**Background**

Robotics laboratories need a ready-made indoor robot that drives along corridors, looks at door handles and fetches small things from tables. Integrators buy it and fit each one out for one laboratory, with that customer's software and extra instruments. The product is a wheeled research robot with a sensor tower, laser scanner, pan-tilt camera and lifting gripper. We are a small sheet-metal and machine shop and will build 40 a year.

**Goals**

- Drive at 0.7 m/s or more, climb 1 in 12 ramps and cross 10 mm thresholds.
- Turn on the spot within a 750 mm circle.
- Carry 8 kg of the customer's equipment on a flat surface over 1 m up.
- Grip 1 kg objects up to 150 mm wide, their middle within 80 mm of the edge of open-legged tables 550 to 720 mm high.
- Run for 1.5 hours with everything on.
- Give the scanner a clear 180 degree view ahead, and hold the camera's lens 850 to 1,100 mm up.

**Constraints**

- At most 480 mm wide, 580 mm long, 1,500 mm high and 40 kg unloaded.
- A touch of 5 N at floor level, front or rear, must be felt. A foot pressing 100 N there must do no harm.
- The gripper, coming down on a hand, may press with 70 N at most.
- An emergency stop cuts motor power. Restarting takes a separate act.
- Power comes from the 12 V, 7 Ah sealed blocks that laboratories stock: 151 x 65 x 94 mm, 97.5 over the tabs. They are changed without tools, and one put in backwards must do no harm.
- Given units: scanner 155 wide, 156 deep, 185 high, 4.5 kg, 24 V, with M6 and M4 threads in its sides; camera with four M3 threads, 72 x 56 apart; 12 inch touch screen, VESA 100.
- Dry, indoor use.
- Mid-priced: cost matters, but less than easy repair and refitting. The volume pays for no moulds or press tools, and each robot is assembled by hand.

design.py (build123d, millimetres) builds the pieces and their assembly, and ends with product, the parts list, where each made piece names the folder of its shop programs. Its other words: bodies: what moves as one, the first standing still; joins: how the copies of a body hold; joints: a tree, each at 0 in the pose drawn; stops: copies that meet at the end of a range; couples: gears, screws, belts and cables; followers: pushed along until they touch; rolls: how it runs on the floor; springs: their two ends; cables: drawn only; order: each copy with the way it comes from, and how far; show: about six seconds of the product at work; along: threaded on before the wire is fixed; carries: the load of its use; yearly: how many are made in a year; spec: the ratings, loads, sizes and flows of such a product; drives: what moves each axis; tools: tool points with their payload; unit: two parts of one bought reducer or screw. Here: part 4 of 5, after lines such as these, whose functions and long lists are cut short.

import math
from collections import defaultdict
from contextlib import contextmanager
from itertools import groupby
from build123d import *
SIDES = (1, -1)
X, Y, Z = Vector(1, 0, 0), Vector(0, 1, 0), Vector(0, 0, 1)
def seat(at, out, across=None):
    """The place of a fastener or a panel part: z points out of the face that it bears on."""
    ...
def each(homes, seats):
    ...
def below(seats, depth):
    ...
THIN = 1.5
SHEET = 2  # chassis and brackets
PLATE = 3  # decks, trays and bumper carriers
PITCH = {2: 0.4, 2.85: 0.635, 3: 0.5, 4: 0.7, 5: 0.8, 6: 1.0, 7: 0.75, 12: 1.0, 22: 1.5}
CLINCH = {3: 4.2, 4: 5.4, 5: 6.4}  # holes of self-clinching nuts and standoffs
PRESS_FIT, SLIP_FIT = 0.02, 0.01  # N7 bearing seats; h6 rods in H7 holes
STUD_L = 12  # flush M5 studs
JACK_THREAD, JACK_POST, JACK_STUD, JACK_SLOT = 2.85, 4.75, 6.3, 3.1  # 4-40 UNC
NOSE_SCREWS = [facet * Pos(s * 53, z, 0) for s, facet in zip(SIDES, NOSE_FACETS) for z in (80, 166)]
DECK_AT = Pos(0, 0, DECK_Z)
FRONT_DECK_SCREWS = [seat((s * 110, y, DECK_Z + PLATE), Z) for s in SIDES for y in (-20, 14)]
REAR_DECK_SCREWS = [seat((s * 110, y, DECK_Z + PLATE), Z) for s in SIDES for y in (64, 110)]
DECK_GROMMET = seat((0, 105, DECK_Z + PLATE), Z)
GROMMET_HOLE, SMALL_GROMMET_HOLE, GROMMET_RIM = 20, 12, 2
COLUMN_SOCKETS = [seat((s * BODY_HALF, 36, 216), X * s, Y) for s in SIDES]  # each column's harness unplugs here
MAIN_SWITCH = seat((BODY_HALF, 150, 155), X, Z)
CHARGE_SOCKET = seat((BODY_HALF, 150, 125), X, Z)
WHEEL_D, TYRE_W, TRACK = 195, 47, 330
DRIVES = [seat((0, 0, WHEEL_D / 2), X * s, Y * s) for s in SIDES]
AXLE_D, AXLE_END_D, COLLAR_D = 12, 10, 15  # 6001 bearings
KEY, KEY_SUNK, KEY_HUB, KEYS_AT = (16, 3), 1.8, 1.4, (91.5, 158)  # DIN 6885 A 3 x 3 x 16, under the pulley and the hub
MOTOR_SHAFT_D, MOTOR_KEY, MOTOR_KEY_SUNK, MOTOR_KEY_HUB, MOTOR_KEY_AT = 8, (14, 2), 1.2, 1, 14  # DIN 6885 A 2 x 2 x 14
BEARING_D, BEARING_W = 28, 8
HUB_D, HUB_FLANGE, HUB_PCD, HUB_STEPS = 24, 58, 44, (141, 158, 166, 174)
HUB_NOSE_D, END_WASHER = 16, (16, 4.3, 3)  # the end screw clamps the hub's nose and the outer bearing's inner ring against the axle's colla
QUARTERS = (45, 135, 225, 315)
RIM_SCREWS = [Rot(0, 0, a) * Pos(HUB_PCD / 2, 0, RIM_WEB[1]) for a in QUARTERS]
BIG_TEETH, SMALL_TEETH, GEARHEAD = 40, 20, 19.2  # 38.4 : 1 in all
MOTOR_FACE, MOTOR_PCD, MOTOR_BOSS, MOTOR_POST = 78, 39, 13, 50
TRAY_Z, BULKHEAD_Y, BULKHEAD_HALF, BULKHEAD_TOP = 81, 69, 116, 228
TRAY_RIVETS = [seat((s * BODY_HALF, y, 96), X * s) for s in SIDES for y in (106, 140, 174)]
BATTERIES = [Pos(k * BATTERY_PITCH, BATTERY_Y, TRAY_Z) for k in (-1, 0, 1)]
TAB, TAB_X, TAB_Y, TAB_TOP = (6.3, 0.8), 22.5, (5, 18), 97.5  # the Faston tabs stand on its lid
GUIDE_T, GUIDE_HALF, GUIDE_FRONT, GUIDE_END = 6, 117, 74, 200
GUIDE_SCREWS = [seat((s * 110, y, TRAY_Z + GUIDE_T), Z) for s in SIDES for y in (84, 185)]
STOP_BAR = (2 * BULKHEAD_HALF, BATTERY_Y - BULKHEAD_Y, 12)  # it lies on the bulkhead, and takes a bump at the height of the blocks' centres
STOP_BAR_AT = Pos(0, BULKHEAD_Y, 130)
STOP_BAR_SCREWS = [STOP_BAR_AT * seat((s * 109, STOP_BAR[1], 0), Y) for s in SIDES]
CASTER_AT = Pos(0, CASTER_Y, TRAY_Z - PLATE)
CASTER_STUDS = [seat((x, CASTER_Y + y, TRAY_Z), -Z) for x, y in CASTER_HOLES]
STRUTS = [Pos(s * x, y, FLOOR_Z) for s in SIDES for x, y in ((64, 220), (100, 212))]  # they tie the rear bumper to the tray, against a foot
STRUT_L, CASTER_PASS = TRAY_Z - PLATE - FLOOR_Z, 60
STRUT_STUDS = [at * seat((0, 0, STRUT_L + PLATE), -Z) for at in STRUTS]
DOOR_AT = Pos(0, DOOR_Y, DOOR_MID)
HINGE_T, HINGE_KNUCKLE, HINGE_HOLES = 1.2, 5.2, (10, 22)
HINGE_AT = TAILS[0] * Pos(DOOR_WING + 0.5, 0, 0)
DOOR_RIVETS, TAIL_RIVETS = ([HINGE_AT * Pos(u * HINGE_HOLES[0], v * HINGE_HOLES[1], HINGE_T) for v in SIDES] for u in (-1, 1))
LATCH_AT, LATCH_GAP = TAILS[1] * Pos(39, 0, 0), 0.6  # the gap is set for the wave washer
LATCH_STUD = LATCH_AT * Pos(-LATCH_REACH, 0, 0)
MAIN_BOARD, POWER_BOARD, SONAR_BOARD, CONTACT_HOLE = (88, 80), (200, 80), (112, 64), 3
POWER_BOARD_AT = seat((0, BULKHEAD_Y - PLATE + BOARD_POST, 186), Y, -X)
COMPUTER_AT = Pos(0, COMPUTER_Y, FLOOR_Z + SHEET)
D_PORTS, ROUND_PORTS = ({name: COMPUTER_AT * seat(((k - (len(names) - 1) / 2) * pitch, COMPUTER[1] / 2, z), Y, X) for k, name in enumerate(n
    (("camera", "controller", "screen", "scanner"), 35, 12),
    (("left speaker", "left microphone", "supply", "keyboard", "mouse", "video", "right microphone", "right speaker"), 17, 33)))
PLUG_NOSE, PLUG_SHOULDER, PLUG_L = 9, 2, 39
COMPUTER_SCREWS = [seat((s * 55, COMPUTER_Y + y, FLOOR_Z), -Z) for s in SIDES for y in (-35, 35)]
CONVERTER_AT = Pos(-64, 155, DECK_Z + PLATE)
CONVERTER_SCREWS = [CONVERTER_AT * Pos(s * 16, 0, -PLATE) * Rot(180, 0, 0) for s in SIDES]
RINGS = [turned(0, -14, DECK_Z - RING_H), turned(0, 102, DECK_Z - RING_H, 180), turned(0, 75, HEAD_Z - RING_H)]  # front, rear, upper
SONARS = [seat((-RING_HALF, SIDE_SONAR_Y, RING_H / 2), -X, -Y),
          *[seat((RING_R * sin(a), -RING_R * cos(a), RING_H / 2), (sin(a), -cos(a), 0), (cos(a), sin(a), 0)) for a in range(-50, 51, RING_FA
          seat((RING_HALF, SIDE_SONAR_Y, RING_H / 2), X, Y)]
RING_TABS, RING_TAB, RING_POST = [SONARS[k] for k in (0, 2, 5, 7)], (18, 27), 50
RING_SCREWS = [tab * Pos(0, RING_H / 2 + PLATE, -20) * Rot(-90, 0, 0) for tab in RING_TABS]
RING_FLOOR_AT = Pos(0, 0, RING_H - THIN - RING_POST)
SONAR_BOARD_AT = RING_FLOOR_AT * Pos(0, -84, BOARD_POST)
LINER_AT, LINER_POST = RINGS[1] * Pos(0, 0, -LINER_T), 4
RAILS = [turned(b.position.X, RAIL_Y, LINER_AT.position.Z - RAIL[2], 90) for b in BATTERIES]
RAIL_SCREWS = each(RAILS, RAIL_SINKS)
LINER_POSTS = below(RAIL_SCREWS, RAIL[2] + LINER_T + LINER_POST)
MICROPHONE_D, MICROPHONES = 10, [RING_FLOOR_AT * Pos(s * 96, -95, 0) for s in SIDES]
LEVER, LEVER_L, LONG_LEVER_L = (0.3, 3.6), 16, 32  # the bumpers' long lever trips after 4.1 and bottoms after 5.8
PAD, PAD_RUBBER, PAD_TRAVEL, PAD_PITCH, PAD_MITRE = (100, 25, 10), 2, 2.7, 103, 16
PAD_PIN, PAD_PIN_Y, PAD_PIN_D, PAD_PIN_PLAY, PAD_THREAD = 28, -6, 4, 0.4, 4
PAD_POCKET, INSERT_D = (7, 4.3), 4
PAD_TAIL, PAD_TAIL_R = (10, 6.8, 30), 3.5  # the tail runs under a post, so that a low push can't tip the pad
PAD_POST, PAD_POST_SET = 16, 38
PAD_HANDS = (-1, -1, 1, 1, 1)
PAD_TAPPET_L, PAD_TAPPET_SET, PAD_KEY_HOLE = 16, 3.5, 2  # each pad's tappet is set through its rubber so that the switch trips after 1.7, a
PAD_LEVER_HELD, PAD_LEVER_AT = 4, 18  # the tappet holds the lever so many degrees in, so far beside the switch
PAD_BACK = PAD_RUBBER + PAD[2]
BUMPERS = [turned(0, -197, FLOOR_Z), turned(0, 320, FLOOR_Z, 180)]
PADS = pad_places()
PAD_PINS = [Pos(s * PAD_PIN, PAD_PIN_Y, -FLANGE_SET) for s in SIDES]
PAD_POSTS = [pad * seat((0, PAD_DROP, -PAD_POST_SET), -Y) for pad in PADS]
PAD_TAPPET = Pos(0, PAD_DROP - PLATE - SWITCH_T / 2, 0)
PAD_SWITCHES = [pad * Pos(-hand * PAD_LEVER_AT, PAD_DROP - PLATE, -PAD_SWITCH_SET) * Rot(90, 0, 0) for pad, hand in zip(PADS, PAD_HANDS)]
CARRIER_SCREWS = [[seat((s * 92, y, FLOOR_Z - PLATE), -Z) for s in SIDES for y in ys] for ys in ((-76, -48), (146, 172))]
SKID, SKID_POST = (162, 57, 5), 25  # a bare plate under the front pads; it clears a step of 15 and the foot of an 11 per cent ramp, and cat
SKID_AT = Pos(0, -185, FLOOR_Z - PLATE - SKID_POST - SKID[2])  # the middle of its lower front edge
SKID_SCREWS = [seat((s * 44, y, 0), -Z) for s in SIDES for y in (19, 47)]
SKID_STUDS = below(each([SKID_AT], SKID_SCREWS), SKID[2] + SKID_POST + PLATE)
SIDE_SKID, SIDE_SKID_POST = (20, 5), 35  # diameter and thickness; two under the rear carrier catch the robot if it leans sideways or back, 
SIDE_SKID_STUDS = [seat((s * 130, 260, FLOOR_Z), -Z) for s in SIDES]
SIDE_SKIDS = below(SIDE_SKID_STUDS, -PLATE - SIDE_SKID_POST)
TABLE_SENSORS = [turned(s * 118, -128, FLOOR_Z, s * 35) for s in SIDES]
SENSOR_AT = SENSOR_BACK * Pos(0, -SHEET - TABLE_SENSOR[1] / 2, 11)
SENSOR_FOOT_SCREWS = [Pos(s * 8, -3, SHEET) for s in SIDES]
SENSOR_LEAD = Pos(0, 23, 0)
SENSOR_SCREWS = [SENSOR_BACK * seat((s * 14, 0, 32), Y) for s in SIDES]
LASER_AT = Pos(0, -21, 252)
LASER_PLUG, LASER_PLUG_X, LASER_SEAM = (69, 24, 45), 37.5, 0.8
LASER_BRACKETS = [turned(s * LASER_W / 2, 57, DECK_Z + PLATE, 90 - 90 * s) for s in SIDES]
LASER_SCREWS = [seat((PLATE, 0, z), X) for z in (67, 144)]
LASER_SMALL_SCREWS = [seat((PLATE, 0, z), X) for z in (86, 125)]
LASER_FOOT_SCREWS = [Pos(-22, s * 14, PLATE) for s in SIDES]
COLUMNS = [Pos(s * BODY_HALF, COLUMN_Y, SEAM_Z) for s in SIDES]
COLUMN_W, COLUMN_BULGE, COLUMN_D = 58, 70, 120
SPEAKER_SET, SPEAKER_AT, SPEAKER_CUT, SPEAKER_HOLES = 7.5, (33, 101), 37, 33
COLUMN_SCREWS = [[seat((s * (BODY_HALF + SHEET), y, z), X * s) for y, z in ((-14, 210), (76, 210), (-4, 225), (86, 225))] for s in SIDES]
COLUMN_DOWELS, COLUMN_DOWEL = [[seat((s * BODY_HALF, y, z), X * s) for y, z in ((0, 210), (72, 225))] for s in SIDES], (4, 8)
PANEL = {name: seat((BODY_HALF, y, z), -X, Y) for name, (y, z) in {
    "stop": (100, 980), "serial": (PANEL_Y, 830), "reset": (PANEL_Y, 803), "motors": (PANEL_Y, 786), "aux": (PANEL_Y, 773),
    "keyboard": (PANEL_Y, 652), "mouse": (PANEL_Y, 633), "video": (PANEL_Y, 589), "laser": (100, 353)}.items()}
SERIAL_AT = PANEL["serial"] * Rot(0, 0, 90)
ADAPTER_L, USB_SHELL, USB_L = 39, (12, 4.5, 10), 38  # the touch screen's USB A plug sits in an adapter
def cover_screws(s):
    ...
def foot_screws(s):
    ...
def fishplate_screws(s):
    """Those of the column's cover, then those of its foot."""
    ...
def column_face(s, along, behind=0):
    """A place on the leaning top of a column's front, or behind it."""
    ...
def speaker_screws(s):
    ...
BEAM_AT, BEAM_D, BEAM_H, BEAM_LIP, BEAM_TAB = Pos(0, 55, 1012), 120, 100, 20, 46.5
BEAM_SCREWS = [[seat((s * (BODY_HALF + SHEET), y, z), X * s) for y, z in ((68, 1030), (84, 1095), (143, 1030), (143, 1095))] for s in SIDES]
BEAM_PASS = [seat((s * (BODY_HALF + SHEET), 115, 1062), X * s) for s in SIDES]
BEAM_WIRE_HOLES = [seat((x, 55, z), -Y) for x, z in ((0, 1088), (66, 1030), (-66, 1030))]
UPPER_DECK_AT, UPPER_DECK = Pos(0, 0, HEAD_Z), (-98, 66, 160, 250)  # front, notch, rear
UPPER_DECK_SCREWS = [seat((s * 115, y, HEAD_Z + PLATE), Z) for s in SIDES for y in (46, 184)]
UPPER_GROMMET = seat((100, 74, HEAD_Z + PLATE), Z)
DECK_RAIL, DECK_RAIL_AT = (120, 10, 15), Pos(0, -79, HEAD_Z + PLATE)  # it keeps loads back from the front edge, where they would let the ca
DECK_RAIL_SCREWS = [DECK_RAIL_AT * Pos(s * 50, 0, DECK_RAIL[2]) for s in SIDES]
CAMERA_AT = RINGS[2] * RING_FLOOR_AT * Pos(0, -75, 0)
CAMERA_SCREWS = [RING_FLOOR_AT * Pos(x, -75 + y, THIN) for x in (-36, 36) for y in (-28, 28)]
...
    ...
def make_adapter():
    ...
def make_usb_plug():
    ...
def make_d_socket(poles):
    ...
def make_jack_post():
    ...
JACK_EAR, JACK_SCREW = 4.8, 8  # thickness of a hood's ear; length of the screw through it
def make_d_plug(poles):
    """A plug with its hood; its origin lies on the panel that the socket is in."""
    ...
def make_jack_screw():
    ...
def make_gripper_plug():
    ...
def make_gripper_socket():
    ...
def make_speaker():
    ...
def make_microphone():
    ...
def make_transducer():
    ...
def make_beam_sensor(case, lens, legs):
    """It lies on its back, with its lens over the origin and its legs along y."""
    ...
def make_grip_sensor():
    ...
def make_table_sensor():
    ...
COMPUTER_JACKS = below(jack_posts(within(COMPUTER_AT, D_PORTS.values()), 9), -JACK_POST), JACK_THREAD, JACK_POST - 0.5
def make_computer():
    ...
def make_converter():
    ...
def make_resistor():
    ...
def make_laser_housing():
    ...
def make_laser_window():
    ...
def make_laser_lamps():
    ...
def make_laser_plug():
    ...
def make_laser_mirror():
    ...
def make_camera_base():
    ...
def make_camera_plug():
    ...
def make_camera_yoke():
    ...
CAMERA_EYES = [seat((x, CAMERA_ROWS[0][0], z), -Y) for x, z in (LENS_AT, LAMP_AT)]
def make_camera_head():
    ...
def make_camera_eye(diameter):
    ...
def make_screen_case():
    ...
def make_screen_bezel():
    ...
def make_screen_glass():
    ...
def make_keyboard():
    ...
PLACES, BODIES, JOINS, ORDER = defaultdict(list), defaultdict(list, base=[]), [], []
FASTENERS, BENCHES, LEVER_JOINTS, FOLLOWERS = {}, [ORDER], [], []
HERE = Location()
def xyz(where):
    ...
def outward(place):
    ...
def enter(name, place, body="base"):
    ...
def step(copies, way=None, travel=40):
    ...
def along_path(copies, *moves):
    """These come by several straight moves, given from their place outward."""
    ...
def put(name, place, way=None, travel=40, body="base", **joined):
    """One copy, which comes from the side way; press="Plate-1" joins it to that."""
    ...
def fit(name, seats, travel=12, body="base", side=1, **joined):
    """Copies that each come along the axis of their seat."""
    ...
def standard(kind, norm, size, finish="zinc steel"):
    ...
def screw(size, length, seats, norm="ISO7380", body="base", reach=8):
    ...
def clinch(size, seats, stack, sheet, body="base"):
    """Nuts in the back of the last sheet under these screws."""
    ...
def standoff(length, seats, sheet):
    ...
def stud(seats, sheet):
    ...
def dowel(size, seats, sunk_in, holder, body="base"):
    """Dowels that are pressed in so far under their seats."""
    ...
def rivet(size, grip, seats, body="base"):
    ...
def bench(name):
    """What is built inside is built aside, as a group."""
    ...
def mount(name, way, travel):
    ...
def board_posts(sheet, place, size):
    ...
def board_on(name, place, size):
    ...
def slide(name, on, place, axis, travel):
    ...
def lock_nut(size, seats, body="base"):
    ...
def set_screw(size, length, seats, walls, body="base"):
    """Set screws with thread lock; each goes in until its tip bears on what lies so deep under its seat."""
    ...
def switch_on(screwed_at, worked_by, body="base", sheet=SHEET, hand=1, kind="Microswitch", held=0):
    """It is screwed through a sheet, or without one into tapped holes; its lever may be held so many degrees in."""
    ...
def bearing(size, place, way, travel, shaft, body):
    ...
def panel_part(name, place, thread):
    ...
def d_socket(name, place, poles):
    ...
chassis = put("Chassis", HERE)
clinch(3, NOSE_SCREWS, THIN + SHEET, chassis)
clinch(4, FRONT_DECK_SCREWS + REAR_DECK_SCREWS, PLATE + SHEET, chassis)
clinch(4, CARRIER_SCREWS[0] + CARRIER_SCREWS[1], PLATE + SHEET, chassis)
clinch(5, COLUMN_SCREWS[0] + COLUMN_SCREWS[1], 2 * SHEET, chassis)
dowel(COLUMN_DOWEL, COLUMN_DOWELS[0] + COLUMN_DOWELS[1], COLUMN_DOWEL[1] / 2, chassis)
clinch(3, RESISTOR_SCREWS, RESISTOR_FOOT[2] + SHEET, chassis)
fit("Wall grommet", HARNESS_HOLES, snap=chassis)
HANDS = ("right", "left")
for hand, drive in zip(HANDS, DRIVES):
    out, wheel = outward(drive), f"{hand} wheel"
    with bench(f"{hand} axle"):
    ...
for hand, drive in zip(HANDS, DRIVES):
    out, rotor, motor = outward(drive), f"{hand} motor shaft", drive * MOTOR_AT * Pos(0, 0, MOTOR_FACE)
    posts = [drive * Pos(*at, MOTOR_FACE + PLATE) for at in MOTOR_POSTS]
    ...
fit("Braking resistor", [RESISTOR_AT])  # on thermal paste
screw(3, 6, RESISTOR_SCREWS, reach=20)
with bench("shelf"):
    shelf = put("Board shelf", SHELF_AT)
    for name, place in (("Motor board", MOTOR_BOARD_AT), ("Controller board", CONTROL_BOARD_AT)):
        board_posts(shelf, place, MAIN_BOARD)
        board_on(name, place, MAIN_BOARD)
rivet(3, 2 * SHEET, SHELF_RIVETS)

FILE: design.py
with bench("battery bay"):
    tray = put("Battery tray", HERE)
    stud(CASTER_STUDS + STRUT_STUDS, tray)
    clinch(3, GUIDE_SCREWS, GUIDE_T + PLATE, tray)
    clinch(3, STOP_BAR_SCREWS, STOP_BAR[1] + PLATE, tray)
    clinch(4, [LATCH_AT], PLATE, tray)
    put("Battery guide", Pos(0, GUIDE_FRONT, TRAY_Z), Z, 20)
    screw(3, 12, GUIDE_SCREWS)
    put("Battery stop", STOP_BAR_AT, Y, 20)
    screw(3, 25, STOP_BAR_SCREWS)
    board_posts(tray, POWER_BOARD_AT, POWER_BOARD)
    power_board = board_on("Power board", POWER_BOARD_AT, POWER_BOARD)
    for contact in CONTACTS:
        put("Battery contact", contact, Y, 10, solder=power_board)
mount("battery bay", Y, 130)
rivet(4, SHEET + PLATE, TRAY_RIVETS)
step([enter("Caster plate", CASTER_AT), enter("Caster fork", CASTER_AT, "caster fork"), enter("Caster wheel", CASTER_AT * CASTER_AXLE, "caster wheel")], -Z, 40)
lock_nut(5, below(CASTER_STUDS, -PLATE - 2))
fit("Bumper strut", below(STRUT_STUDS, -PLATE))
panel_part("Main switch", MAIN_SWITCH, 12)
panel_part("Charge socket", CHARGE_SOCKET, 12)
for socket in COLUMN_SOCKETS:  # the base's harness is plugged to the boards while the decks are off
    d_socket("Column socket", socket, 44)
with bench("computer"):  # it is plugged up before it slides in at the nose
    computer = put("Computer", COMPUTER_AT)
    fit("D-sub plug", list(D_PORTS.values()))
    fit("Jack screw", below(jack_posts(D_PORTS.values(), 9), -JACK_POST - JACK_EAR))
    fit("Round plug", below(ROUND_PORTS.values(), PLUG_SHOULDER), press=computer)  # held by their contacts' springs
mount("computer", -Y, 170)
screw(4, 8, COMPUTER_SCREWS)
put("Nose cover", HERE, -Y)
screw(3, 6, NOSE_SCREWS)

# Wheels
for hand, drive in zip(HANDS, DRIVES):
    out, wheel = outward(drive), f"{hand} wheel"
    fit("Key", [drive * AXLE_KEYS[1]], body=wheel)
    put("Wheel hub", drive * Pos(0, 0, HUB_STEPS[0]), out, 45, wheel)
    fit("Axle washer", [drive * Pos(0, 0, HUB_STEPS[3])], body=wheel)
    fit("Spring washer", [drive * Pos(0, 0, HUB_STEPS[3] + END_WASHER[2])], body=wheel)
    screw(4, 12, [drive * Pos(0, 0, HUB_STEPS[3] + END_WASHER[2] + 0.9)], "ISO4762", wheel)
    step([enter(name, drive * Pos(0, 0, TRACK / 2), wheel) for name in ("Tyre", "Rim")], out, 50)
    screw(5, 12, each([drive], RIM_SCREWS), body=wheel)

# Bumpers
PAD_JOINTS, PAD_STOPS, SPRINGS = [], [], []
for end, home, screws in zip(("Front", "Rear"), BUMPERS, CARRIER_SCREWS):
    with bench(f"{end} bumper"):
        carrier = put(f"{end} bumper carrier", home)
        standoff(PAD_POST, each([home], PAD_POSTS), carrier)
        stud(SKID_STUDS if end == "Front" else SIDE_SKID_STUDS, carrier)
        for pad, switch, side in zip(each([home], PADS), each([home], PAD_SWITCHES), PAD_HANDS):
            body, out, pins = f"bumper pad {len(PAD_JOINTS) + 1}", outward(pad), each([pad], PAD_PINS)
            floors = behind(pins, -PAD_TRAVEL - PAD_POCKET[1])
            switch_on(switch, f"Pad tappet-{len(PAD_JOINTS) + 1}", sheet=PLATE, hand=side, kind="Bumper switch", held=PAD_LEVER_HELD)
            for spring, pin, floor in zip(fit("Bumper spring", pins), pins, floors):
                SPRINGS.append({"copy": spring, "from": ["base", xyz(pin)], "to": [body, xyz(floor)]})
            with bench(body):
                core = put("Bumper pad", pad * Pos(0, 0, -PAD_BACK), body=body)
                fit(standard("Insert", "INSERT", f"M3x{PAD_THREAD}", "brass"), floors, body=body, press=core)
                fit("Pad tappet", [pad * PAD_TAPPET * Pos(0, 0, -PAD_TAPPET_SET)], PAD_TAPPET_L + 8, body)
                put("Bumper rubber", pad * Pos(0, 0, -PAD_RUBBER), out, 10, body, glue=core)
            mount(body, out, PAD_TAIL[2] + 5)
            guides = fit("Shoulder screw", floors, 17, body)
            PAD_JOINTS.append(slide(body, "base", pad, -out, [0, PAD_TRAVEL]))
            PAD_STOPS += [{"joint": body, "at": 0, "between": [guides[0], carrier]}, {"joint": body, "at": PAD_TRAVEL, "between": [core, carrier]}]
        for sensor in TABLE_SENSORS if end == "Front" else ():
            clinch(4, each([sensor], SENSOR_FOOT_SCREWS), SHEET + PLATE, carrier)
            fit("Sensor grommet", [sensor * SENSOR_LEAD], snap=carrier)
            put("Sensor bracket", sensor, Z, 10)
            screw(4, 8, each([sensor], SENSOR_FOOT_SCREWS))
            put("Table sensor", sensor * SENSOR_AT, outward(sensor * SENSOR_AT), 50)
            screw(3, 8, each([sensor], SENSOR_SCREWS))
    mount(f"{end} bumper", -Z, 70)
    screw(4, 8, screws)
screw(5, 12, behind(STRUTS, PLATE))
fit("Skid post", below(SKID_STUDS, -PLATE))
put("Skid", SKID_AT, -Z, 10)
screw(5, 12, each([SKID_AT], SKID_SCREWS), "ISO10642")
fit("Side skid post", below(SIDE_SKID_STUDS, -PLATE))
fit("Side skid", SIDE_SKIDS)
screw(5, 12, below(SIDE_SKIDS, -SIDE_SKID[1]), "ISO10642")


# Sonar arrays and base decks

def sonar_array(name, ring, head=False):
    with bench(f"{name} floor"):
        floor = put("Sonar floor", ring * RING_FLOOR_AT)
        standoff(RING_POST, below(each([ring], RING_SCREWS), PLATE + THIN + RING_POST), floor)
        board_posts(floor, ring * SONAR_BOARD_AT, SONAR_BOARD)
        if ring is RINGS[1]:
            standoff(LINER_POST, LINER_POSTS, floor)
        if head:
            for microphone in each([ring], MICROPHONES):
                put("Microphone", microphone, Z, 12, glue=floor)
            step([enter("Camera base", CAMERA_AT), enter("Camera plug", CAMERA_AT), enter("Camera yoke", YOKE_AT, "camera yoke"), enter("Camera head", CAMERA_HEAD_AT, "camera head"),
                  *[enter(eye, CAMERA_HEAD_AT * at, "camera head") for eye, at in zip(("Camera lens", "Camera lamp"), CAMERA_EYES)]], -Z, 20)
            screw(3, 6, each([ring], CAMERA_SCREWS))
        board_on("Sonar board", ring * SONAR_BOARD_AT, SONAR_BOARD)
    with bench(f"{name} band"):
        band = put("Sonar band", ring)
        fit("Sonar transducer", each([ring], SONARS), 6, side=-1, glue=band)


def hang_array(name, ring):
    mount(f"{name} band", -Z, 20)
    mount(f"{name} floor", -Z, 60)
    screw(3, 10, each([ring], RING_SCREWS), "ISO10642")


for name, ring in zip(("front sonar", "rear sonar", "upper sonar"), RINGS):
    sonar_array(name, ring, ring is RINGS[2])
with bench("front deck"):
    put("Front deck", DECK_AT)
    hang_array("front sonar", RINGS[0])
mount("front deck", Z, 70)
screw(4, 8, FRONT_DECK_SCREWS)
with bench("rear deck"):
    deck = put("Rear deck", DECK_AT)
    clinch(5, each(LASER_BRACKETS, LASER_FOOT_SCREWS), 2 * PLATE, deck)
    fit("Deck grommet", [DECK_GROMMET], snap=deck)
    put("Converter", CONVERTER_AT, Z, 10)
    screw(4, 10, CONVERTER_SCREWS)
    hang_array("rear sonar", RINGS[1])
    put("Battery liner", LINER_AT, -Z, 10)
    fit("Battery rail", RAILS, side=-1)
    screw(3, 10, RAIL_SCREWS, "ISO10642")
mount("rear deck", Z, 70)
screw(4, 8, REAR_DECK_SCREWS)

# Laser scanner
fit("Laser bracket", LASER_BRACKETS)
screw(5, 8, each(LASER_BRACKETS, LASER_FOOT_SCREWS))
step([*[enter(f"Laser {part}", LASER_AT) for part in ("housing", "window", "lamps")], *[enter("Laser plug", LASER_AT * Pos(s * LASER_PLUG_X, 0, 0)) for s in SIDES],
      enter("Laser mirror", LASER_AT, "laser mirror")], Z, 180)
screw(6, 12, each(LASER_BRACKETS, LASER_SCREWS))
screw(4, 10, each(LASER_BRACKETS, LASER_SMALL_SCREWS))

# Lift
SCREW_AT = Pos(LIFT_X, LIFT_Y + SCREW_Y, LIFT_ENDS[0])
ROD_WALL = (LIFT_BLOCK[1] - ROD_D + SLIP_FIT) / 2 - ROD_Y
COUPLING_AT = UPPER_BLOCK_AT * Pos(0, SCREW_Y, LIFT_BLOCK[2] + 1)
with bench("carriage"):
    carriage = put("Lift carriage", CARRIAGE_AT, body="carriage")
    for z, side in ((0, -1), (CARRIAGE[2] - BUSH_L, 1)):
        fit("Sintered bush", [CARRIAGE_AT * Pos(0, s * ROD_Y, z) for s in SIDES], 14, "carriage", side, press=carriage)
    switch_on(CARRIAGE_AT * TOUCH_SWITCH, "Lift tappet-1", "carriage", 0, -1, held=TOUCH_LEVER_HELD)
    with bench("lift nut"):
        nut_plate = put("Nut plate", NUT_AT, body="lift")
        clinch(3, behind([NUT_AT * TOUCH_TAPPET], SHEET), SHEET, nut_plate, "lift")
        lead_nut = put("Lead nut", NUT_AT, Z, 10, "lift")
        screw(3, 5, each([NUT_AT], NUT_SCREWS), "ISO4762", "lift")
    mount("lift nut", -Z, NUT_L + 4)
    spring_seats = below(each([NUT_AT], NUT_GUIDES), -NUT_STACK)
    for spring, place in zip(fit("Lift spring", spring_seats, body="lift"), spring_seats):
        SPRINGS.append({"copy": spring, "from": ["lift", xyz(place)], "to": ["carriage", xyz(place * Pos(0, 0, NUT_GUIDE_L - NUT_STACK))]})
    fit("Nut guide screw", each([NUT_AT], NUT_GUIDES), NUT_GUIDE_L + 10, "carriage")
    nut_stop, = fit("Nut stop screw", [NUT_AT * NUT_STOP], NUT_STOP_L + 10, "carriage")
    fit("Lift tappet", [NUT_AT * TOUCH_POINT * Pos(0, 0, TOUCH_TAPPET_L)], TOUCH_TAPPET_L + 8, "lift")
with bench("lift motor"):
    put("Lift motor plate", LIFT_MOTOR_AT)
    step([enter("Lift motor", LIFT_MOTOR_AT), enter("Lift motor shaft", LIFT_MOTOR_AT, "lead screw")], Z, 25)
    screw(3, 6, each([LIFT_MOTOR_AT], LIFT_MOTOR_SCREWS), "ISO4762")
with bench("lift"):
    lower = put("Lower lift block", LOWER_BLOCK_AT)
    fit("Lift rod", [LOWER_BLOCK_AT * Pos(0, s * ROD_Y, 0) for s in SIDES], 20)
    set_screw(4, 6, each([LOWER_BLOCK_AT], ROD_SCREWS), [ROD_WALL] * 2)
    inner, outer = bearing(626, SCREW_AT * Pos(0, 0, -LIFT_BEARING[2]), Z, 10, None, "lead screw")
    fit("Shaft collar", COLLARS[:1], SCREW_SPAN)
    mount("carriage", Z, SCREW_SPAN)
    fit("Shaft collar", COLLARS[1:], 80)
    set_screw(5, 8, each(COLLARS, [COLLAR_SCREW]), [(COLLAR[0] - ROD_D + SLIP_FIT) / 2] * 2)
    lead_screw = put("Lead screw", SCREW_AT, Z, SCREW_SPAN + 20, "lead screw", press=inner)
    JOINS.append([outer, lower, "press"])
    _, outer = bearing(626, SCREW_AT * Pos(0, 0, SCREW_SPAN), Z, 30, lead_screw, "lead screw")
    upper = put("Upper lift block", UPPER_BLOCK_AT, Z, 30, press=outer)  # warmed, and set on the rods so that the screw has no end play
    set_screw(4, 6, each([UPPER_BLOCK_AT], ROD_SCREWS), [ROD_WALL] * 2)
    for name, place, holder in (("Harness clip", HARNESS_CLIPS[1][0], lower), ("Harness clip", HARNESS_CLIPS[1][1], upper), ("Loop clip", LOOP_CLIP, upper)):
        fit(name, [place], glue=holder)
    posts = [UPPER_BLOCK_AT * Pos(*at, LIFT_BLOCK[2]) for at in LIFT_POSTS]
    fit("Lift post", posts)
    put("Coupling", COUPLING_AT, Z, 15, "lead screw")
    mount("lift motor", Z, 30)
    screw(4, 10, below(posts, -LIFT_POST - PLATE))
    set_screw(3, 5, each([COUPLING_AT], COUPLING_SCREWS), [5.5] * 2, "lead screw")

# Columns
for s, hand, home in zip(SIDES, HANDS, COLUMNS):
    with bench(f"{hand} column"):
        plate = put(f"{hand.capitalize()} column plate", home)
        clinch(3, each([home], cover_screws(s) + foot_screws(s)), THIN + SHEET, plate)
        clinch(3, each([home], speaker_screws(s)), 1.5 + SHEET, plate)
        fit("Speaker", [home * column_face(s, SPEAKER_AT, SPEAKER_SET)], 25)
        screw(3, 6, each([home], speaker_screws(s)))
        fit("Wall grommet", [BEAM_PASS[s < 0]], snap=plate)
        if s > 0:
            fit("Small grommet", [PANEL["laser"]], snap=plate)
            step([enter("Stop button", PANEL["stop"]), enter("Stop button head", PANEL["stop"])], -X, 55)
            fit("Panel nut M22", behind([PANEL["stop"]], SHEET), 50)
            for name in ("reset", "motors", "aux"):
                panel_part("Reset button" if name == "reset" else "Push button", PANEL[name], 7)
            for name in ("keyboard", "mouse", "video"):
                panel_part("Mini-DIN socket", PANEL[name], 12)
            d_socket("Serial socket", SERIAL_AT, 9)
            fit("Harness clip", HARNESS_CLIPS[0], glue=plate)
        else:
            for place in LIFT_SWITCHES:
                switch_on(place, carriage)
            mount("lift", -X, 60)
            screw(4, 10, each([LOWER_BLOCK_AT, UPPER_BLOCK_AT], BLOCK_SCREWS))
    mount(f"{hand} column", X * s, 60)
    screw(5, 8, COLUMN_SCREWS[s < 0])
    fit("Column plug", [COLUMN_SOCKETS[s < 0]])
    fit("Jack screw", below(jack_posts([COLUMN_SOCKETS[s < 0]], 44), -JACK_POST - JACK_EAR))
with bench("crossbeam"):
    beam = put("Crossbeam", BEAM_AT)
    clinch(4, BEAM_SCREWS[0] + BEAM_SCREWS[1], 2 * SHEET, beam)
    clinch(4, UPPER_DECK_SCREWS, PLATE + SHEET, beam)
    fit("Wall grommet", BEAM_WIRE_HOLES, snap=beam)
mount("crossbeam", Z, 110)
screw(4, 8, BEAM_SCREWS[0] + BEAM_SCREWS[1])


# Gripper

def lock_rods(end):
    set_screw(3, 6, each([GRIPPER_AT * end], END_ROD_SCREWS), [wall + SLIP_FIT / 2 for wall in END_ROD_WALLS], "carriage")


JAW_BODIES = ("right jaw", "left jaw")
for jaw, body, beam_end in zip(each([GRIPPER_AT], JAWS), JAW_BODIES, ("Beam emitter", "Beam receiver")):
    with bench(body):
        runner = put("Jaw slide", jaw, body=body)
        fit("Jaw bush", below(each([jaw], SLIDE_BORES[0] + SLIDE_BORES[1]), SLIDE_BUSH[1]), 10, body, press=runner)
        put("Rack", jaw, Y, 50, body)
        screw(3, 10, each([jaw], RACK_SCREWS), body=body)
        finger = put("Finger", jaw, -Y, 10, body)
        screw(3, 20, each([jaw], FINGER_SCREWS), "ISO10642", body)
        fit(beam_end, [jaw * seat((BEAM_FLOOR, y, 0), -X, -Y) for y in BEAMS], 12, body, glue=finger)
        fit("Grip sensor", [jaw * seat((FINGER_X[0], *GRIP_SENSOR_AT), -X, -Y)], 10, body, glue=finger)
        fit("Finger foam", [jaw * seat((0, 0, 0), X, Y)], 10, body, -1, glue=finger)
with bench("gripper drive"):
    motor = GRIPPER_AT * JAW_MOTOR_AT
    plate = put("Jaw motor plate", motor, body="carriage")
    dowel(JAW_DOWEL, [motor * seat((JAW_DOWEL_X, 0, 0), -Z)], SHEET + 0.5, plate, "carriage")
    step([*[enter(part, motor, "carriage") for part in ("Jaw gearbox", "Jaw motor", "Jaw motor tags")], enter("Jaw motor shaft", motor, "pinion")], Y, 25)
    screw(3, 6, below(each([motor], JAW_MOTOR_HOLES), -SHEET), body="carriage")
    put("Pinion", GRIPPER_AT * PINION_AT, -Y, 20, "pinion")
    set_screw(3, 4, [GRIPPER_AT * PINION_AT * PINION_SCREW], [3.5], "pinion")
    posts = [motor * Pos(*at, -JAW_POST) for at in JAW_POSTS]
    fit("Jaw post", posts, body="carriage", side=-1)
    screw(3, 8, below(posts, -JAW_POST - SHEET), body="carriage")
    put("Gripper back", GRIPPER_AT, Y, 70, "carriage")
    screw(3, 8, behind(posts, THIN), body="carriage")
    switch_on(GRIPPER_AT * JAW_SWITCH, "Jaw slide-1", "carriage", THIN)
with bench("gripper"):
    ends = [put("Gripper end", GRIPPER_AT * END_AT[1], body="carriage")]
    tongue = put("Lift tongue", TONGUE_AT, -X, 10, "carriage")
    screw(5, 16, each([GRIPPER_AT], TONGUE_BAR_SCREWS), "ISO4762", "carriage")
    gripper_plug, = fit("Gripper plug", [COUPLER_AT], COUPLER[1] + 4, "carriage", -1, glue=tongue)
    fit("Jaw rod", [GRIPPER_AT * seat((-BAR_HALF, y, z), X) for y, z in END_RODS], 12, "carriage")
    lock_rods(END_AT[1])
    for body in JAW_BODIES[::-1]:
        mount(body, X, 230)
    ends.append(put("Gripper end", GRIPPER_AT * END_AT[0], X, 12, "carriage"))
    for end, place in zip(ends, END_AT[::-1]):
        dowel(END_DOWEL, [GRIPPER_AT * place * END_DOWEL_SEAT], END_DOWEL_SUNK, end, "carriage")
    mount("gripper drive", Y, 70)
    screw(3, 6, each([GRIPPER_AT], BAR_BACK_SCREWS), body="carriage")
    lock_rods(END_AT[0])
    put("Gripper cover", GRIPPER_AT, -Y, 230, "carriage")
    screw(3, 6, each([GRIPPER_AT], BAR_TOP_SCREWS), body="carriage")
along_path(["@gripper"], X * 13, Y * -120)  # its tongue goes through the slot into the carriage's groove
screw(5, 45, each([GRIPPER_AT], TONGUE_SCREWS), "ISO4762", "carriage")
fit("Gripper socket", [COUPLER_AT], COUPLER_SOCKET[1], "carriage", -1, snap=gripper_plug)
step([enter(name, CLAMP_AT, "carriage") for name in ("Loop clamp", "Loop clamp lining")], -X, 20)
screw(5, 10, below([CARRIAGE_AT * CLAMP_SEAT], -CLAMP_LEGS), body="carriage")

# Covers
for s, hand, home in zip(SIDES, HANDS, COLUMNS):
    ties = each([home], fishplate_screws(s))
    with bench(f"{hand} foot"):
        fishplate = put("Fishplate", home * Pos(s * (COLUMN_BULGE - THIN - SHEET / 2), 0, 0))
        clinch(4, ties, THIN + SHEET, fishplate)
        put(f"{hand.capitalize()} foot cover", home, X * s, 20)
        screw(4, 6, ties[2:])
    mount(f"{hand} foot", X * s, 80)
    put(f"{hand.capitalize()} column cover", home, X * s, 80)
    screw(3, 6, each([home], cover_screws(s) + foot_screws(s)))
    screw(4, 6, ties[:2])

# Head, screen and keyboard
with bench("screen stand"):
    post = put("Screen post", POST_AT)
    clinch(4, POST_SCREWS, PLATE + SHEET, post)
    put("Screen plate", SCREEN_AT, Y, 20, weld=post)
with bench("head"):
    deck = put("Upper deck", UPPER_DECK_AT)
    fit("Deck grommet", [UPPER_GROMMET], snap=deck)
    clinch(3, DECK_RAIL_SCREWS, DECK_RAIL[2] + PLATE, deck)
    put("Deck rail", DECK_RAIL_AT, Z, 10)
    screw(3, 20, DECK_RAIL_SCREWS, "ISO10642")
    mount("screen stand", Z, 10)
    screw(4, 8, POST_SCREWS)
    hang_array("upper sonar", RINGS[2])
along_path(["@head"], Z * 4, Y * -300)
screw(4, 8, UPPER_DECK_SCREWS)
step([enter(f"Screen {part}", SCREEN_AT) for part in ("case", "bezel", "glass")], Y, 20)
screw(4, 8, each([SCREEN_AT], VESA_SCREWS))
put("Keyboard", KEYBOARD_AT, Z, 20, rests=deck)
for name in ("keyboard", "mouse"):
    fit(f"{name.capitalize()} plug", [PANEL[name] * Pos(0, 0, 1)], press=f"Mini-DIN socket-{1 + (name == 'mouse')}")  # held by its contacts' springs
fit("USB plug", [PANEL["mouse"] * Pos(0, 0, 1 + ADAPTER_L)], press="Mouse plug-1")

# Batteries and their door
for k, place in enumerate(BATTERIES, 1):
    with bench(f"battery {k}"):
        battery, *_ = step([enter("Battery", place), *[enter("Battery tab", place * Pos(s * TAB_X, 0, 0)) for s in SIDES]])
        put("Pull strap", place, Y + Z, 10, glue=battery)
    mount(f"battery {k}", Y, 170)
    JOINS.append([battery, tray, "rests"])
with bench("door"):
    door = put("Battery door", DOOR_AT, body="door")
    clinch(4, [LATCH_STUD], THIN, door, "door")
    screw(4, 6, [LATCH_STUD], "ISO4762", "door")
    fit("Door pad", [DOOR_AT * seat((0, -THIN, -10), -Y, X)], body="door", glue=door)
    step([enter("Fixed hinge leaf", HINGE_AT), enter("Moving hinge leaf", HINGE_AT, "door")], outward(HINGE_AT), 10)
    rivet(3, HINGE_T + THIN, DOOR_RIVETS, "door")
mount("door", Y, 40)
rivet(3, HINGE_T + PLATE, TAIL_RIVETS)
put("Turn button", LATCH_AT, outward(LATCH_AT), 10, "turn button")
fit(standard("Wave washer", "DIN137", "M4"), below([LATCH_AT], -PLATE))
screw(4, 10, below([LATCH_AT], -PLATE - LATCH_GAP))  # with thread lock


def copies(piece, name):
    return [place * piece for place in PLACES[name]]


if __name__ == "__main__":
    assembly = Compound(children=[
        *copies(make_chassis(), "Chassis"),  # Chassis
        *copies(make_nose_cover(), "Nose cover"),  # Nose cover
        *copies(make_board_shelf(), "Board shelf"),  # Board shelf
        *copies(make_battery_tray(), "Battery tray"),  # Battery tray
        *copies(make_battery_guide(), "Battery guide"),  # Battery guide
        *copies(make_battery_stop(), "Battery stop"),  # Battery stop
        *copies(make_battery_liner(), "Battery liner"),  # Battery liner
        *copies(make_battery_rail(), "Battery rail"),  # Battery rail
        *copies(make_battery_door(), "Battery door"),  # Battery door
        *copies(make_door_pad(), "Door pad"),  # Door pad
        *copies(make_turn_button(), "Turn button"),  # Turn button
        *copies(make_front_deck(), "Front deck"),  # Front deck
        *copies(make_rear_deck(), "Rear deck"),  # Rear deck
        *copies(make_laser_bracket(), "Laser bracket"),  # Laser bracket
        *copies(make_power_board(), "Power board"),  # Power board
        *copies(make_motor_board(), "Motor board"),  # Motor board
        *copies(make_controller_board(), "Controller board"),  # Controller board
        *copies(make_sonar_board(), "Sonar board"),  # Sonar board
        *copies(make_axle(), "Axle"),  # Axle
        *copies(make_bearing_housing(), "Bearing housing"),  # Bearing housing
        *copies(make_wheel_hub(), "Wheel hub"),  # Wheel hub
        *copies(make_motor_plate(), "Motor plate"),  # Motor plate
        *copies(make_sonar_band(), "Sonar band"),  # Sonar band
        *copies(make_sonar_floor(), "Sonar floor"),  # Sonar floor
        *copies(make_front_carrier(), "Front bumper carrier"),  # Front bumper carrier
        *copies(make_rear_carrier(), "Rear bumper carrier"),  # Rear bumper carrier
        *copies(make_side_skid(), "Side skid"),  # Side skid
        *copies(make_skid(), "Skid"),  # Skid
        *copies(make_bumper_pad(), "Bumper pad"),  # Bumper pad
        *copies(make_bumper_rubber(), "Bumper rubber"),  # Bumper rubber
        *copies(make_bumper_spring(), "Bumper spring"),  # Bumper spring
        *copies(make_sensor_bracket(), "Sensor bracket"),  # Sensor bracket
        *copies(make_right_column_plate(), "Right column plate"),  # Right column plate
        *copies(make_right_column_cover(), "Right column cover"),  # Right column cover
        *copies(make_right_foot_cover(), "Right foot cover"),  # Right foot cover
        *copies(make_crossbeam(), "Crossbeam"),  # Crossbeam
        *copies(make_upper_deck(), "Upper deck"),  # Upper deck
        *copies(make_deck_rail(), "Deck rail"),  # Deck rail
        *copies(make_screen_post(), "Screen post"),  # Screen post
        *copies(make_screen_plate(), "Screen plate"),  # Screen plate
        *copies(make_lower_lift_block(), "Lower lift block"),  # Lower lift block
        *copies(make_upper_lift_block(), "Upper lift block"),  # Upper lift block
        *copies(make_lift_carriage(), "Lift carriage"),  # Lift carriage
        *copies(make_nut_plate(), "Nut plate"),  # Nut plate
        *copies(make_lift_spring(), "Lift spring"),  # Lift spring
        *copies(make_lift_tongue(), "Lift tongue"),  # Lift tongue
        *copies(make_lift_motor_plate(), "Lift motor plate"),  # Lift motor plate
        *copies(make_gripper_end(), "Gripper end"),  # Gripper end
        *copies(make_gripper_cover(), "Gripper cover"),  # Gripper cover
        *copies(make_gripper_back(), "Gripper back"),  # Gripper back
        *copies(make_jaw_motor_plate(), "Jaw motor plate"),  # Jaw motor plate
        *copies(make_jaw_slide(), "Jaw slide"),  # Jaw slide
        *copies(make_finger(), "Finger"),  # Finger
        *copies(make_finger_foam(), "Finger foam"),  # Finger foam
        *copies(make_rack(), "Rack"),  # Rack
        *copies(make_pinion(), "Pinion"),  # Pinion
        *copies(make_left_column_plate(), "Left column plate"),  # Left column plate
        *copies(make_left_column_cover(), "Left column cover"),  # Left column cover
        *copies(make_left_foot_cover(), "Left foot cover"),  # Left foot cover
        *copies(make_fishplate(), "Fishplate"),  # Fishplate
        *copies(make_tyre(), "Tyre"),  # Tyre
        *copies(make_rim(), "Rim"),  # Rim
        *copies(make_wheel_motor(), "Wheel motor"),  # Wheel motor
        *copies(make_wheel_encoder(), "Wheel encoder"),  # Wheel encoder
        *copies(make_motor_shaft(MOTOR_SHAFT_D, -6, 25), "Wheel motor shaft"),  # Wheel motor shaft
        *copies(make_pulley(BIG_TEETH, BIG_PHASE), "Axle pulley"),  # Axle pulley
        *copies(make_pulley(SMALL_TEETH, SMALL_PHASE), "Motor pulley"),  # Motor pulley
        *copies(make_belt(), "Timing belt"),  # Timing belt
        *copies(make_ground_sleeve(17.1, AXLE_D, BEARING_W), "Bearing 6001 inner ring"),  # Bearing 6001 inner ring
        *copies(make_ground_sleeve(BEARING_D, 17.2, BEARING_W), "Bearing 6001 outer ring"),  # Bearing 6001 outer ring
        *copies(make_circlip(), "Circlip"),  # Circlip
        *copies(make_key(KEY), "Key"),  # Key
        *copies(make_key(MOTOR_KEY), "Motor key"),  # Motor key
        *copies(make_sleeve(*END_WASHER), "Axle washer"),  # Axle washer
        *copies(make_sleeve(7.6, 4.1, 0.9), "Spring washer"),  # Spring washer
        *copies(make_hex_post(4, 7, MOTOR_POST), "Motor post"),  # Motor post
        *copies(make_hex_post(5, 8, STRUT_L), "Bumper strut"),  # Bumper strut
        *copies(make_hex_post(5, 8, SKID_POST), "Skid post"),  # Skid post
        *copies(make_hex_post(5, 8, SIDE_SKID_POST), "Side skid post"),  # Side skid post
        *copies(make_caster_plate(), "Caster plate"),  # Caster plate
        *copies(make_caster_fork(), "Caster fork"),  # Caster fork
        *copies(make_caster_wheel(), "Caster wheel"),  # Caster wheel
        *copies(make_battery(), "Battery"),  # Battery
        *copies(make_battery_tab(), "Battery tab"),  # Battery tab
        *copies(make_battery_contact(), "Battery contact"),  # Battery contact
        *copies(make_pull_strap(), "Pull strap"),  # Pull strap
        *copies(make_hinge_leaf(1), "Fixed hinge leaf"),  # Fixed hinge leaf
        *copies(make_hinge_leaf(-1), "Moving hinge leaf"),  # Moving hinge leaf
        *copies(make_computer(), "Computer"),  # Computer
        *copies(make_d_plug(9), "D-sub plug"),  # D-sub plug
        *copies(make_plug(), "Round plug"),  # Round plug
        *copies(make_converter(), "Converter"),  # Converter
        *copies(make_resistor(), "Braking resistor"),  # Braking resistor
        *copies(make_panel_part(12, [(7.5, 0), (7.5, 2), (2, 2), (2.5, 15)], 20), "Main switch"),  # Main switch
        *copies(make_panel_part(12, [(6.9, 0), (6.9, 2)], 14, 6.3), "Charge socket"),  # Charge socket
        *copies(make_switch(), "Microswitch"),  # Microswitch
        *copies(make_switch_lever(LEVER_L), "Microswitch lever"),  # Microswitch lever
        *copies(make_switch(), "Bumper switch"),  # Bumper switch
        *copies(make_switch_lever(LONG_LEVER_L), "Bumper switch lever"),  # Bumper switch lever
        *copies(make_shoulder_screw(PAD_POCKET[1] + PAD_TRAVEL + PLATE, PAD_THREAD), "Shoulder screw"),  # Shoulder screw
        *copies(make_table_sensor(), "Table sensor"),  # Table sensor

        *copies(make_transducer(), "Sonar transducer"),  # Sonar transducer
        *copies(make_laser_housing(), "Laser housing"),  # Laser housing
        *copies(make_laser_window(), "Laser window"),  # Laser window
        *copies(make_laser_lamps(), "Laser lamps"),  # Laser lamps
        *copies(make_laser_plug(), "Laser plug"),  # Laser plug
        *copies(make_laser_mirror(), "Laser mirror"),  # Laser mirror
        *copies(make_ground_sleeve(ROD_D - SLIP_FIT, 0, SCREW_SPAN + 2 * LIFT_BLOCK[2]), "Lift rod"),  # Lift rod
        *copies(make_ground_sleeve(BUSH_D + 0.03, ROD_D + 0.04, BUSH_L), "Sintered bush"),  # Sintered bush
        *copies(make_lead_screw(), "Lead screw"),  # Lead screw
        *copies(make_lead_nut(), "Lead nut"),  # Lead nut
        *copies(make_shoulder_screw(NUT_GUIDE_L, GUIDE_THREAD), "Nut guide screw"),  # Nut guide screw
        *copies(make_shoulder_screw(NUT_STOP_L, GUIDE_THREAD), "Nut stop screw"),  # Nut stop screw
        *copies(make_collar(), "Shaft collar"),  # Shaft collar
        *copies(make_ground_sleeve(10.2, LIFT_BEARING[0], LIFT_BEARING[2]), "Bearing 626 inner ring"),  # Bearing 626 inner ring
        *copies(make_ground_sleeve(LIFT_BEARING[1], 10.3, LIFT_BEARING[2]), "Bearing 626 outer ring"),  # Bearing 626 outer ring
        *copies(make_coupling(), "Coupling"),  # Coupling
        *copies(make_hex_post(4, 7, LIFT_POST, 6), "Lift post"),  # Lift post
        *copies(make_lift_motor(), "Lift motor"),  # Lift motor
        *copies(make_motor_shaft(6, -6, 21, 12), "Lift motor shaft"),  # Lift motor shaft
        *copies(make_ground_sleeve(JAW_ROD_D - SLIP_FIT, 0, 2 * BAR_HALF), "Jaw rod"),  # Jaw rod
        *copies(make_ground_sleeve(SLIDE_BUSH[0] + 0.04, JAW_ROD_D + 0.04, SLIDE_BUSH[1]), "Jaw bush"),  # Jaw bush
        *copies(make_hex_post(3, 5.5, JAW_POST), "Jaw post"),  # Jaw post
        *copies(make_jaw_gearbox(), "Jaw gearbox"),  # Jaw gearbox
        *copies(make_jaw_motor(), "Jaw motor"),  # Jaw motor
        *copies(make_jaw_motor_tags(), "Jaw motor tags"),  # Jaw motor tags
        *copies(make_motor_shaft(PINION[3], -WORM_BOX[2], 14, 11), "Jaw motor shaft"),  # Jaw motor shaft
        *copies(make_beam_sensor(BEAM_SENSOR, BEAM_LENS, BEAM_LEGS[0]), "Beam emitter"),  # Beam emitter
        *copies(make_beam_sensor(BEAM_RECEIVER, RECEIVER_LENS, BEAM_LEGS[1]), "Beam receiver"),  # Beam receiver
        *copies(make_grip_sensor(), "Grip sensor"),  # Grip sensor
        *copies(make_speaker(), "Speaker"),  # Speaker
        *copies(make_microphone(), "Microphone"),  # Microphone
        *copies(make_panel_part(22, [(14.5, 0), (14.5, 4)], 40), "Stop button"),  # Stop button
        *copies(make_stop_head(), "Stop button head"),  # Stop button head
        *copies(make_push_button(), "Push button"),  # Push button
        *copies(make_push_button(), "Reset button"),  # Reset button
        *copies(make_panel_part(12, [(7.5, 0), (7.5, 3)], 16, 9), "Mini-DIN socket"),  # Mini-DIN socket
        *copies(make_d_socket(9), "Serial socket"),  # Serial socket
        *copies(make_d_socket(44), "Column socket"),  # Column socket
        *copies(make_d_plug(44), "Column plug"),  # Column plug
        *copies(make_jack_post(), "Jack post"),  # Jack post
        *copies(make_jack_screw(), "Jack screw"),  # Jack screw
        *copies(make_plug(), "Keyboard plug"),  # Keyboard plug
        *copies(make_adapter(), "Mouse plug"),  # Mouse plug
        *copies(make_usb_plug(), "USB plug"),  # USB plug
        *copies(make_camera_base(), "Camera base"),  # Camera base
        *copies(make_camera_plug(), "Camera plug"),  # Camera plug
        *copies(make_camera_yoke(), "Camera yoke"),  # Camera yoke
        *copies(make_camera_head(), "Camera head"),  # Camera head
        *copies(make_camera_eye(LENS_D), "Camera lens"),  # Camera lens
        *copies(make_camera_eye(LAMP_D), "Camera lamp"),  # Camera lamp
        *copies(make_screen_case(), "Screen case"),  # Screen case
        *copies(make_screen_bezel(), "Screen bezel"),  # Screen bezel
        *copies(make_screen_glass(), "Screen glass"),  # Screen glass
        *copies(make_keyboard(), "Keyboard"),  # Keyboard
        *copies(make_grommet(GROMMET_HOLE, SHEET), "Wall grommet"),  # Wall grommet
        *copies(make_grommet(GROMMET_HOLE, PLATE), "Deck grommet"),  # Deck grommet
        *copies(make_grommet(SMALL_GROMMET_HOLE, SHEET), "Small grommet"),  # Small grommet
        *copies(make_grommet(SMALL_GROMMET_HOLE, PLATE), "Sensor grommet"),  # Sensor grommet
        *copies(make_clip(HARNESS_D), "Harness clip"),  # Harness clip
        *copies(make_clip(LOOP_D), "Loop clip"),  # Loop clip
        *copies(make_loop_clamp(), "Loop clamp"),  # Loop clamp
        *copies(make_loop_clamp_lining(), "Loop clamp lining"),  # Loop clamp lining
        *copies(make_gripper_plug(), "Gripper plug"),  # Gripper plug
        *copies(make_gripper_socket(), "Gripper socket"),  # Gripper socket
        *copies(make_nut(7, 10, 2), "Panel nut M7"),  # Panel nut M7
        *copies(make_nut(12, 14, 2), "Panel nut M12"),  # Panel nut M12
        *copies(make_nut(22, 27, 3), "Panel nut M22"),  # Panel nut M22
        *copies(make_screw("ISO7380", 3, 6), "Button screw M3x6"),  # Button screw M3x6
        *copies(make_screw("ISO7380", 3, 8), "Button screw M3x8"),  # Button screw M3x8
        *copies(make_screw("ISO7380", 3, 10), "Button screw M3x10"),  # Button screw M3x10
        *copies(make_screw("ISO7380", 3, 12), "Button screw M3x12"),  # Button screw M3x12
        *copies(make_screw("ISO7380", 3, 25), "Button screw M3x25"),  # Button screw M3x25
        *copies(make_screw("ISO7380", 4, 6), "Button screw M4x6"),  # Button screw M4x6
        *copies(make_screw("ISO7380", 4, 8), "Button screw M4x8"),  # Button screw M4x8
        *copies(make_screw("ISO7380", 4, 10), "Button screw M4x10"),  # Button screw M4x10
        *copies(make_screw("ISO7380", 5, 8), "Button screw M5x8"),  # Button screw M5x8
        *copies(make_screw("ISO7380", 5, 10), "Button screw M5x10"),  # Button screw M5x10
        *copies(make_screw("ISO7380", 5, 12), "Button screw M5x12"),  # Button screw M5x12
        *copies(make_screw("ISO7380", 6, 12), "Button screw M6x12"),  # Button screw M6x12
        *copies(make_screw("ISO4762", 2, 10), "Cap screw M2x10"),  # Cap screw M2x10
        *copies(make_screw("ISO4762", 3, 5), "Cap screw M3x5"),  # Cap screw M3x5
        *copies(make_screw("ISO4762", 3, 6), "Cap screw M3x6"),  # Cap screw M3x6
        *copies(make_screw("ISO4762", 4, 6), "Cap screw M4x6"),  # Cap screw M4x6
        *copies(make_screw("ISO4762", 4, 10), "Cap screw M4x10"),  # Cap screw M4x10
        *copies(make_screw("ISO4762", 4, 12), "Cap screw M4x12"),  # Cap screw M4x12
        *copies(make_screw("ISO4762", 5, 16), "Cap screw M5x16"),  # Cap screw M5x16
        *copies(make_screw("ISO4762", 5, 45), "Cap screw M5x45"),  # Cap screw M5x45
        *copies(make_clinch_nut(3), "Clinch nut M3"),  # Clinch nut M3
        *copies(make_clinch_nut(4), "Clinch nut M4"),  # Clinch nut M4
        *copies(make_clinch_nut(5), "Clinch nut M5"),  # Clinch nut M5
        *copies(make_screw("ISO10642", 2, 12), "Countersunk screw M2x12"),  # Countersunk screw M2x12
        *copies(make_screw("ISO10642", 2, 14), "Countersunk screw M2x14"),  # Countersunk screw M2x14
        *copies(make_screw("ISO10642", 3, 10), "Countersunk screw M3x10"),  # Countersunk screw M3x10
        *copies(make_screw("ISO10642", 3, 20), "Countersunk screw M3x20"),  # Countersunk screw M3x20
        *copies(make_screw("ISO10642", 5, 12), "Countersunk screw M5x12"),  # Countersunk screw M5x12
        *copies(make_lock_nut(2), "Lock nut M2"),  # Lock nut M2
        *copies(make_lock_nut(5), "Lock nut M5"),  # Lock nut M5
        *copies(make_rivet(3, 2.7), "Rivet 3x2.7"),  # Rivet 3x2.7
        *copies(make_rivet(3, 4), "Rivet 3x4"),  # Rivet 3x4
        *copies(make_rivet(3, 4.2), "Rivet 3x4.2"),  # Rivet 3x4.2
        *copies(make_rivet(4, 5), "Rivet 4x5"),  # Rivet 4x5
        *copies(make_screw("ISO4026", 3, 4), "Set screw M3x4"),  # Set screw M3x4
        *copies(make_screw("ISO4026", 3, 5), "Set screw M3x5"),  # Set screw M3x5
        *copies(make_screw("ISO4026", 3, 6), "Set screw M3x6"),  # Set screw M3x6
        *copies(make_screw("ISO4026", 3, TOUCH_TAPPET_L), "Lift tappet"),  # Lift tappet
        *copies(make_screw("ISO4026", 3, PAD_TAPPET_L), "Pad tappet"),  # Pad tappet
        *copies(make_screw("ISO4026", 4, 6), "Set screw M4x6"),  # Set screw M4x6
        *copies(make_screw("ISO4026", 5, 8), "Set screw M5x8"),  # Set screw M5x8
        *copies(make_screw("ISO4026", 5, 12), "Set screw M5x12"),  # Set screw M5x12
        *copies(make_sleeve(CLINCH[3], 3, LINER_POST), "Standoff M3x4"),  # Standoff M3x4
        *copies(make_sleeve(CLINCH[3], 3, 8), "Standoff M3x8"),  # Standoff M3x8
        *copies(make_sleeve(CLINCH[3], 3, PAD_POST), "Standoff M3x16"),  # Standoff M3x16
        *copies(make_sleeve(CLINCH[3], 3, 50), "Standoff M3x50"),  # Standoff M3x50
        *copies(make_sleeve(5, 0, STUD_L), "Stud M5x12"),  # Stud M5x12
        *copies(make_insert(), "Insert M3x4"),  # Insert M3x4
        *copies(make_dowel(*END_DOWEL), "Dowel 3x8"),  # Dowel 3x8
        *copies(make_dowel(*JAW_DOWEL), "Dowel 3x35"),  # Dowel 3x35
        *copies(make_dowel(*COLUMN_DOWEL), "Dowel 4x8"),  # Dowel 4x8
        *copies(make_sleeve(9, 4.3, 0.5), "Wave washer M4"),  # Wave washer M4
    ])


# The product

BLACK, GREY, SILVER = "#17181a paint", "#8b8d8c paint", "#b9bcbf plastic"
SHEET_ALLOY, BAR_ALLOY = "aluminium 5052-H32", "aluminium 6061-T6"
P_CLIP = "P-clip 5 mm, band 12 wide, rubber-lined steel, M5"


def made(material, finish, *names, **more):
    return {name: {"folder": name.lower().replace(" ", "_"), "material": material, "finish": finish, **more} for name in names}


def bought(what, material, finish, grams, **more):
    return {"bought": what, "material": material, "finish": finish, "grams": grams, **more}


def unit(what, parts):
    """The parts of one bought unit: material, finish, grams and, where it has them, threads."""
    return {name: bought(what, material, finish, grams, **({"threads": more[0]} if more else {})) for name, (material, finish, grams, *more) in parts.items()}


def threads(seats, size, length, male=False):
    return [{"male": male, "d": size, "pitch": PITCH[size], "from": xyz(s), "to": xyz(s * Pos(0, 0, -length))} for s in seats]


def panel_thread(size):
    return threads([HERE], size, 9, True)


def jack_threads(poles):
    return threads(below(jack_posts([HERE], poles), SHEET), JACK_THREAD, JACK_STUD - SHEET)


def post_threads(size, length, stud=0):
    return threads([Pos(0, 0, length)], size, POST_THREAD[size]) + (threads([HERE], size, stud, True) if stud else threads([Rot(180, 0, 0)], size, POST_THREAD[size]))


PIECES = {
    **made(SHEET_ALLOY, BLACK, "Chassis", "Nose cover", "Battery door", "Turn button", "Front deck", "Rear deck", "Upper deck", "Laser bracket",
           "Sonar band", "Sonar floor", "Front bumper carrier", "Rear bumper carrier", "Sensor bracket", "Crossbeam", "Screen post", "Screen plate",
           "Gripper cover", "Gripper back"),
    **made("structural steel S355", BLACK, "Battery tray"),  # it carries the batteries and the caster
    **made(SHEET_ALLOY, GREY, "Right column plate", "Left column plate", "Right column cover", "Left column cover", "Right foot cover", "Left foot cover"),
    **made(SHEET_ALLOY, "aluminium", "Board shelf", "Motor plate", "Lift motor plate", "Jaw motor plate", "Fishplate"),
    **made(BAR_ALLOY, "aluminium", "Bearing housing", "Wheel hub", "Lower lift block", "Upper lift block", "Lift carriage"),
    **made(BAR_ALLOY, BLACK, "Lift tongue", "Gripper end"),
    **made(BAR_ALLOY, "aluminium", "Jaw slide"),
    **made("stainless steel 303", "stainless steel", "Axle"),
    **made("brass C360", "brass", "Rack", "Pinion"),
    **made("acetal (POM)", "black plastic", "Battery guide"),
    **made("ABS", "black plastic", "Finger", "Bumper pad"),
    **made("foam", "#3a3a3c foam", "Finger foam", "Door pad"),
    **made("rubber", "black rubber", "Bumper rubber"),
    **made("stainless steel 304", "stainless steel", "Bumper spring"),
    **made("FR4", "green plastic", "Power board", "Motor board", "Controller board", "Sonar board"),
    **made("acetal (POM)", "black plastic", "Battery stop", "Battery liner", "Battery rail", "Side skid", "Deck rail"),
    **made(SHEET_ALLOY, "aluminium", "Skid", "Nut plate"),
    **made("spring steel", "steel", "Lift spring"),
    **FASTENERS,
    **unit("foam-filled wheel 195 x 47 with block tread", {"Tyre": ("rubber", "black rubber", 420), "Rim": ("pa6", "black plastic", 130)}),
    **unit(f"DC gear motor 12 V 40 W, gearbox {GEARHEAD} : 1, 1.6 N m, 156 rpm, with 500-line encoder", {
        "Wheel motor": ("steel", "zinc steel", 520, threads([Rot(0, 0, a) * Pos(MOTOR_PCD / 2, 0, 0) for a in QUARTERS], 4, 9)),
        "Wheel encoder": ("pbt", "black plastic", 15), "Wheel motor shaft": ("steel", "steel", 12)}),
    "Axle pulley": bought("timing pulley T5, 40 teeth, no flanges, bore 10 with keyway", "aluminium", "aluminium", 135, threads=threads([pulley_screw(BIG_TEETH)], 5, 13.5)),
    "Motor pulley": bought("timing pulley T5, 20 teeth, two flanges, bore 8 with keyway", "aluminium", "aluminium", 35, threads=threads([pulley_screw(SMALL_TEETH)], 4, 6.5)),
    "Timing belt": bought("timing belt T5 280 x 10", "rubber", "black rubber", 7),
    **{f"Bearing {size} {ring} ring": {"bought": f"BEARING {size}"} for size in (6001, 626) for ring in ("inner", "outer")},
    "Circlip": bought("bore circlip DIN 472 28 x 1.2", "spring steel", "blackened steel", 2, flexible=True),
    "Key": bought("parallel key DIN 6885 A 3 x 3 x 16", "steel", "steel", 1),
    "Motor key": bought("parallel key DIN 6885 A 2 x 2 x 14", "steel", "steel", 0.4),
    "Axle washer": bought("shaft end washer 4.3 x 16 x 3", "steel", "zinc steel", 4.4),
    "Spring washer": bought("spring lock washer M4, DIN 127 B, 4.1 x 7.6 x 0.9", "spring steel", "zinc steel", 0.2),
    "Motor post": bought("hexagon standoff M4 x 50", "steel", "zinc steel", 15, threads=post_threads(4, MOTOR_POST)),
    **{name: bought(f"hexagon standoff M5 x {length}, female-female, 8 across flats", "steel", "zinc steel", grams, threads=post_threads(5, length))
       for name, length, grams in (("Bumper strut", STRUT_L, 6), ("Skid post", SKID_POST, 8), ("Side skid post", SIDE_SKID_POST, 12))},
    "Lift post": bought("hexagon standoff M4 x 30, male and female", "steel", "zinc steel", 10, threads=post_threads(4, LIFT_POST, 6)),
    "Jaw post": bought("hexagon standoff M3 x 30, female-female, 5.5 across flats", "brass", "nickel", 5, threads=post_threads(3, JAW_POST)),
    **unit("low swivel castor, top plate 76 x 66, 65 x 22 rubber, 78 high, 40 kg", {
        "Caster plate": ("steel", "zinc steel", 110), "Caster fork": ("steel", "zinc steel", 105), "Caster wheel": ("rubber", "black rubber", 60)}),
    **unit("sealed lead battery NP7-12L, 12 V 7 Ah, 151 x 65 x 94, 97.5 over its tabs", {"Battery": ("lead", "#2a2b2d plastic", 2500), "Battery tab": ("brass", "tin", 0.7)}),
    "Battery contact": bought("leaf battery contact 8 x 0.5 for boards, 15 A, 4 N at 2.5 mm, 5 mm of travel", "phosphor bronze", "tin", 1.5, flexible=True),
    "Pull strap": bought("self-adhesive pull strap 25 mm with a finger hole", "pet", "black plastic", 2),
    **unit("butt hinge 60 x 34", {"Fixed hinge leaf": ("steel", "blackened steel", 14), "Moving hinge leaf": ("steel", "blackened steel", 11)}),
    "Computer": bought("embedded computer 12 V 20 W, fanless", "aluminium", "black paint", 900,
                       threads=threads(within(COMPUTER_AT, below(COMPUTER_SCREWS, SHEET)), 4, 8) + threads(*COMPUTER_JACKS)),
    "D-sub plug": bought("D-sub plug with hood, nine pins", "abs", "grey plastic", 16),
    "Round plug": bought("moulded plug on its lead: mini-DIN, jack or DC", "pvc", "black plastic", 8),
    "Converter": bought("DC converter 12 V to 24 V 50 W, cased", "aluminium", "#d8a818 paint", 500, threads=threads(within(CONVERTER_AT, below(CONVERTER_SCREWS, PLATE)), 4, 8)),
    "Braking resistor": bought("wirewound resistor 1.5 ohm 50 W in an aluminium housing, HS50", "aluminium", "aluminium", 32),
    "Main switch": bought("toggle switch M12, on-off, 20 A 12 V", "brass", "nickel", 20, threads=panel_thread(12)),
    "Charge socket": bought("DC panel socket 5.5 x 2.5, 5 A, M12, two tags", "pa6", "black plastic", 3, threads=panel_thread(12)),
    **unit("subminiature microswitch with lever, 20 x 10, 5 A, 0.5 N; lever free at 11.2, operates at 9.1, bottoms at 8.3", {"Microswitch": ("pbt", "black plastic", 1.6), "Microswitch lever": ("stainless steel 301", "stainless steel", 0.15)}),
    **unit("subminiature microswitch with long lever 32, 20 x 10, 5 A, 0.25 N; lever free at 14.7, operates at 10.6, bottoms at 8.9", {
        "Bumper switch": ("pbt", "black plastic", 1.6), "Bumper switch lever": ("stainless steel 301", "stainless steel", 0.3)}),
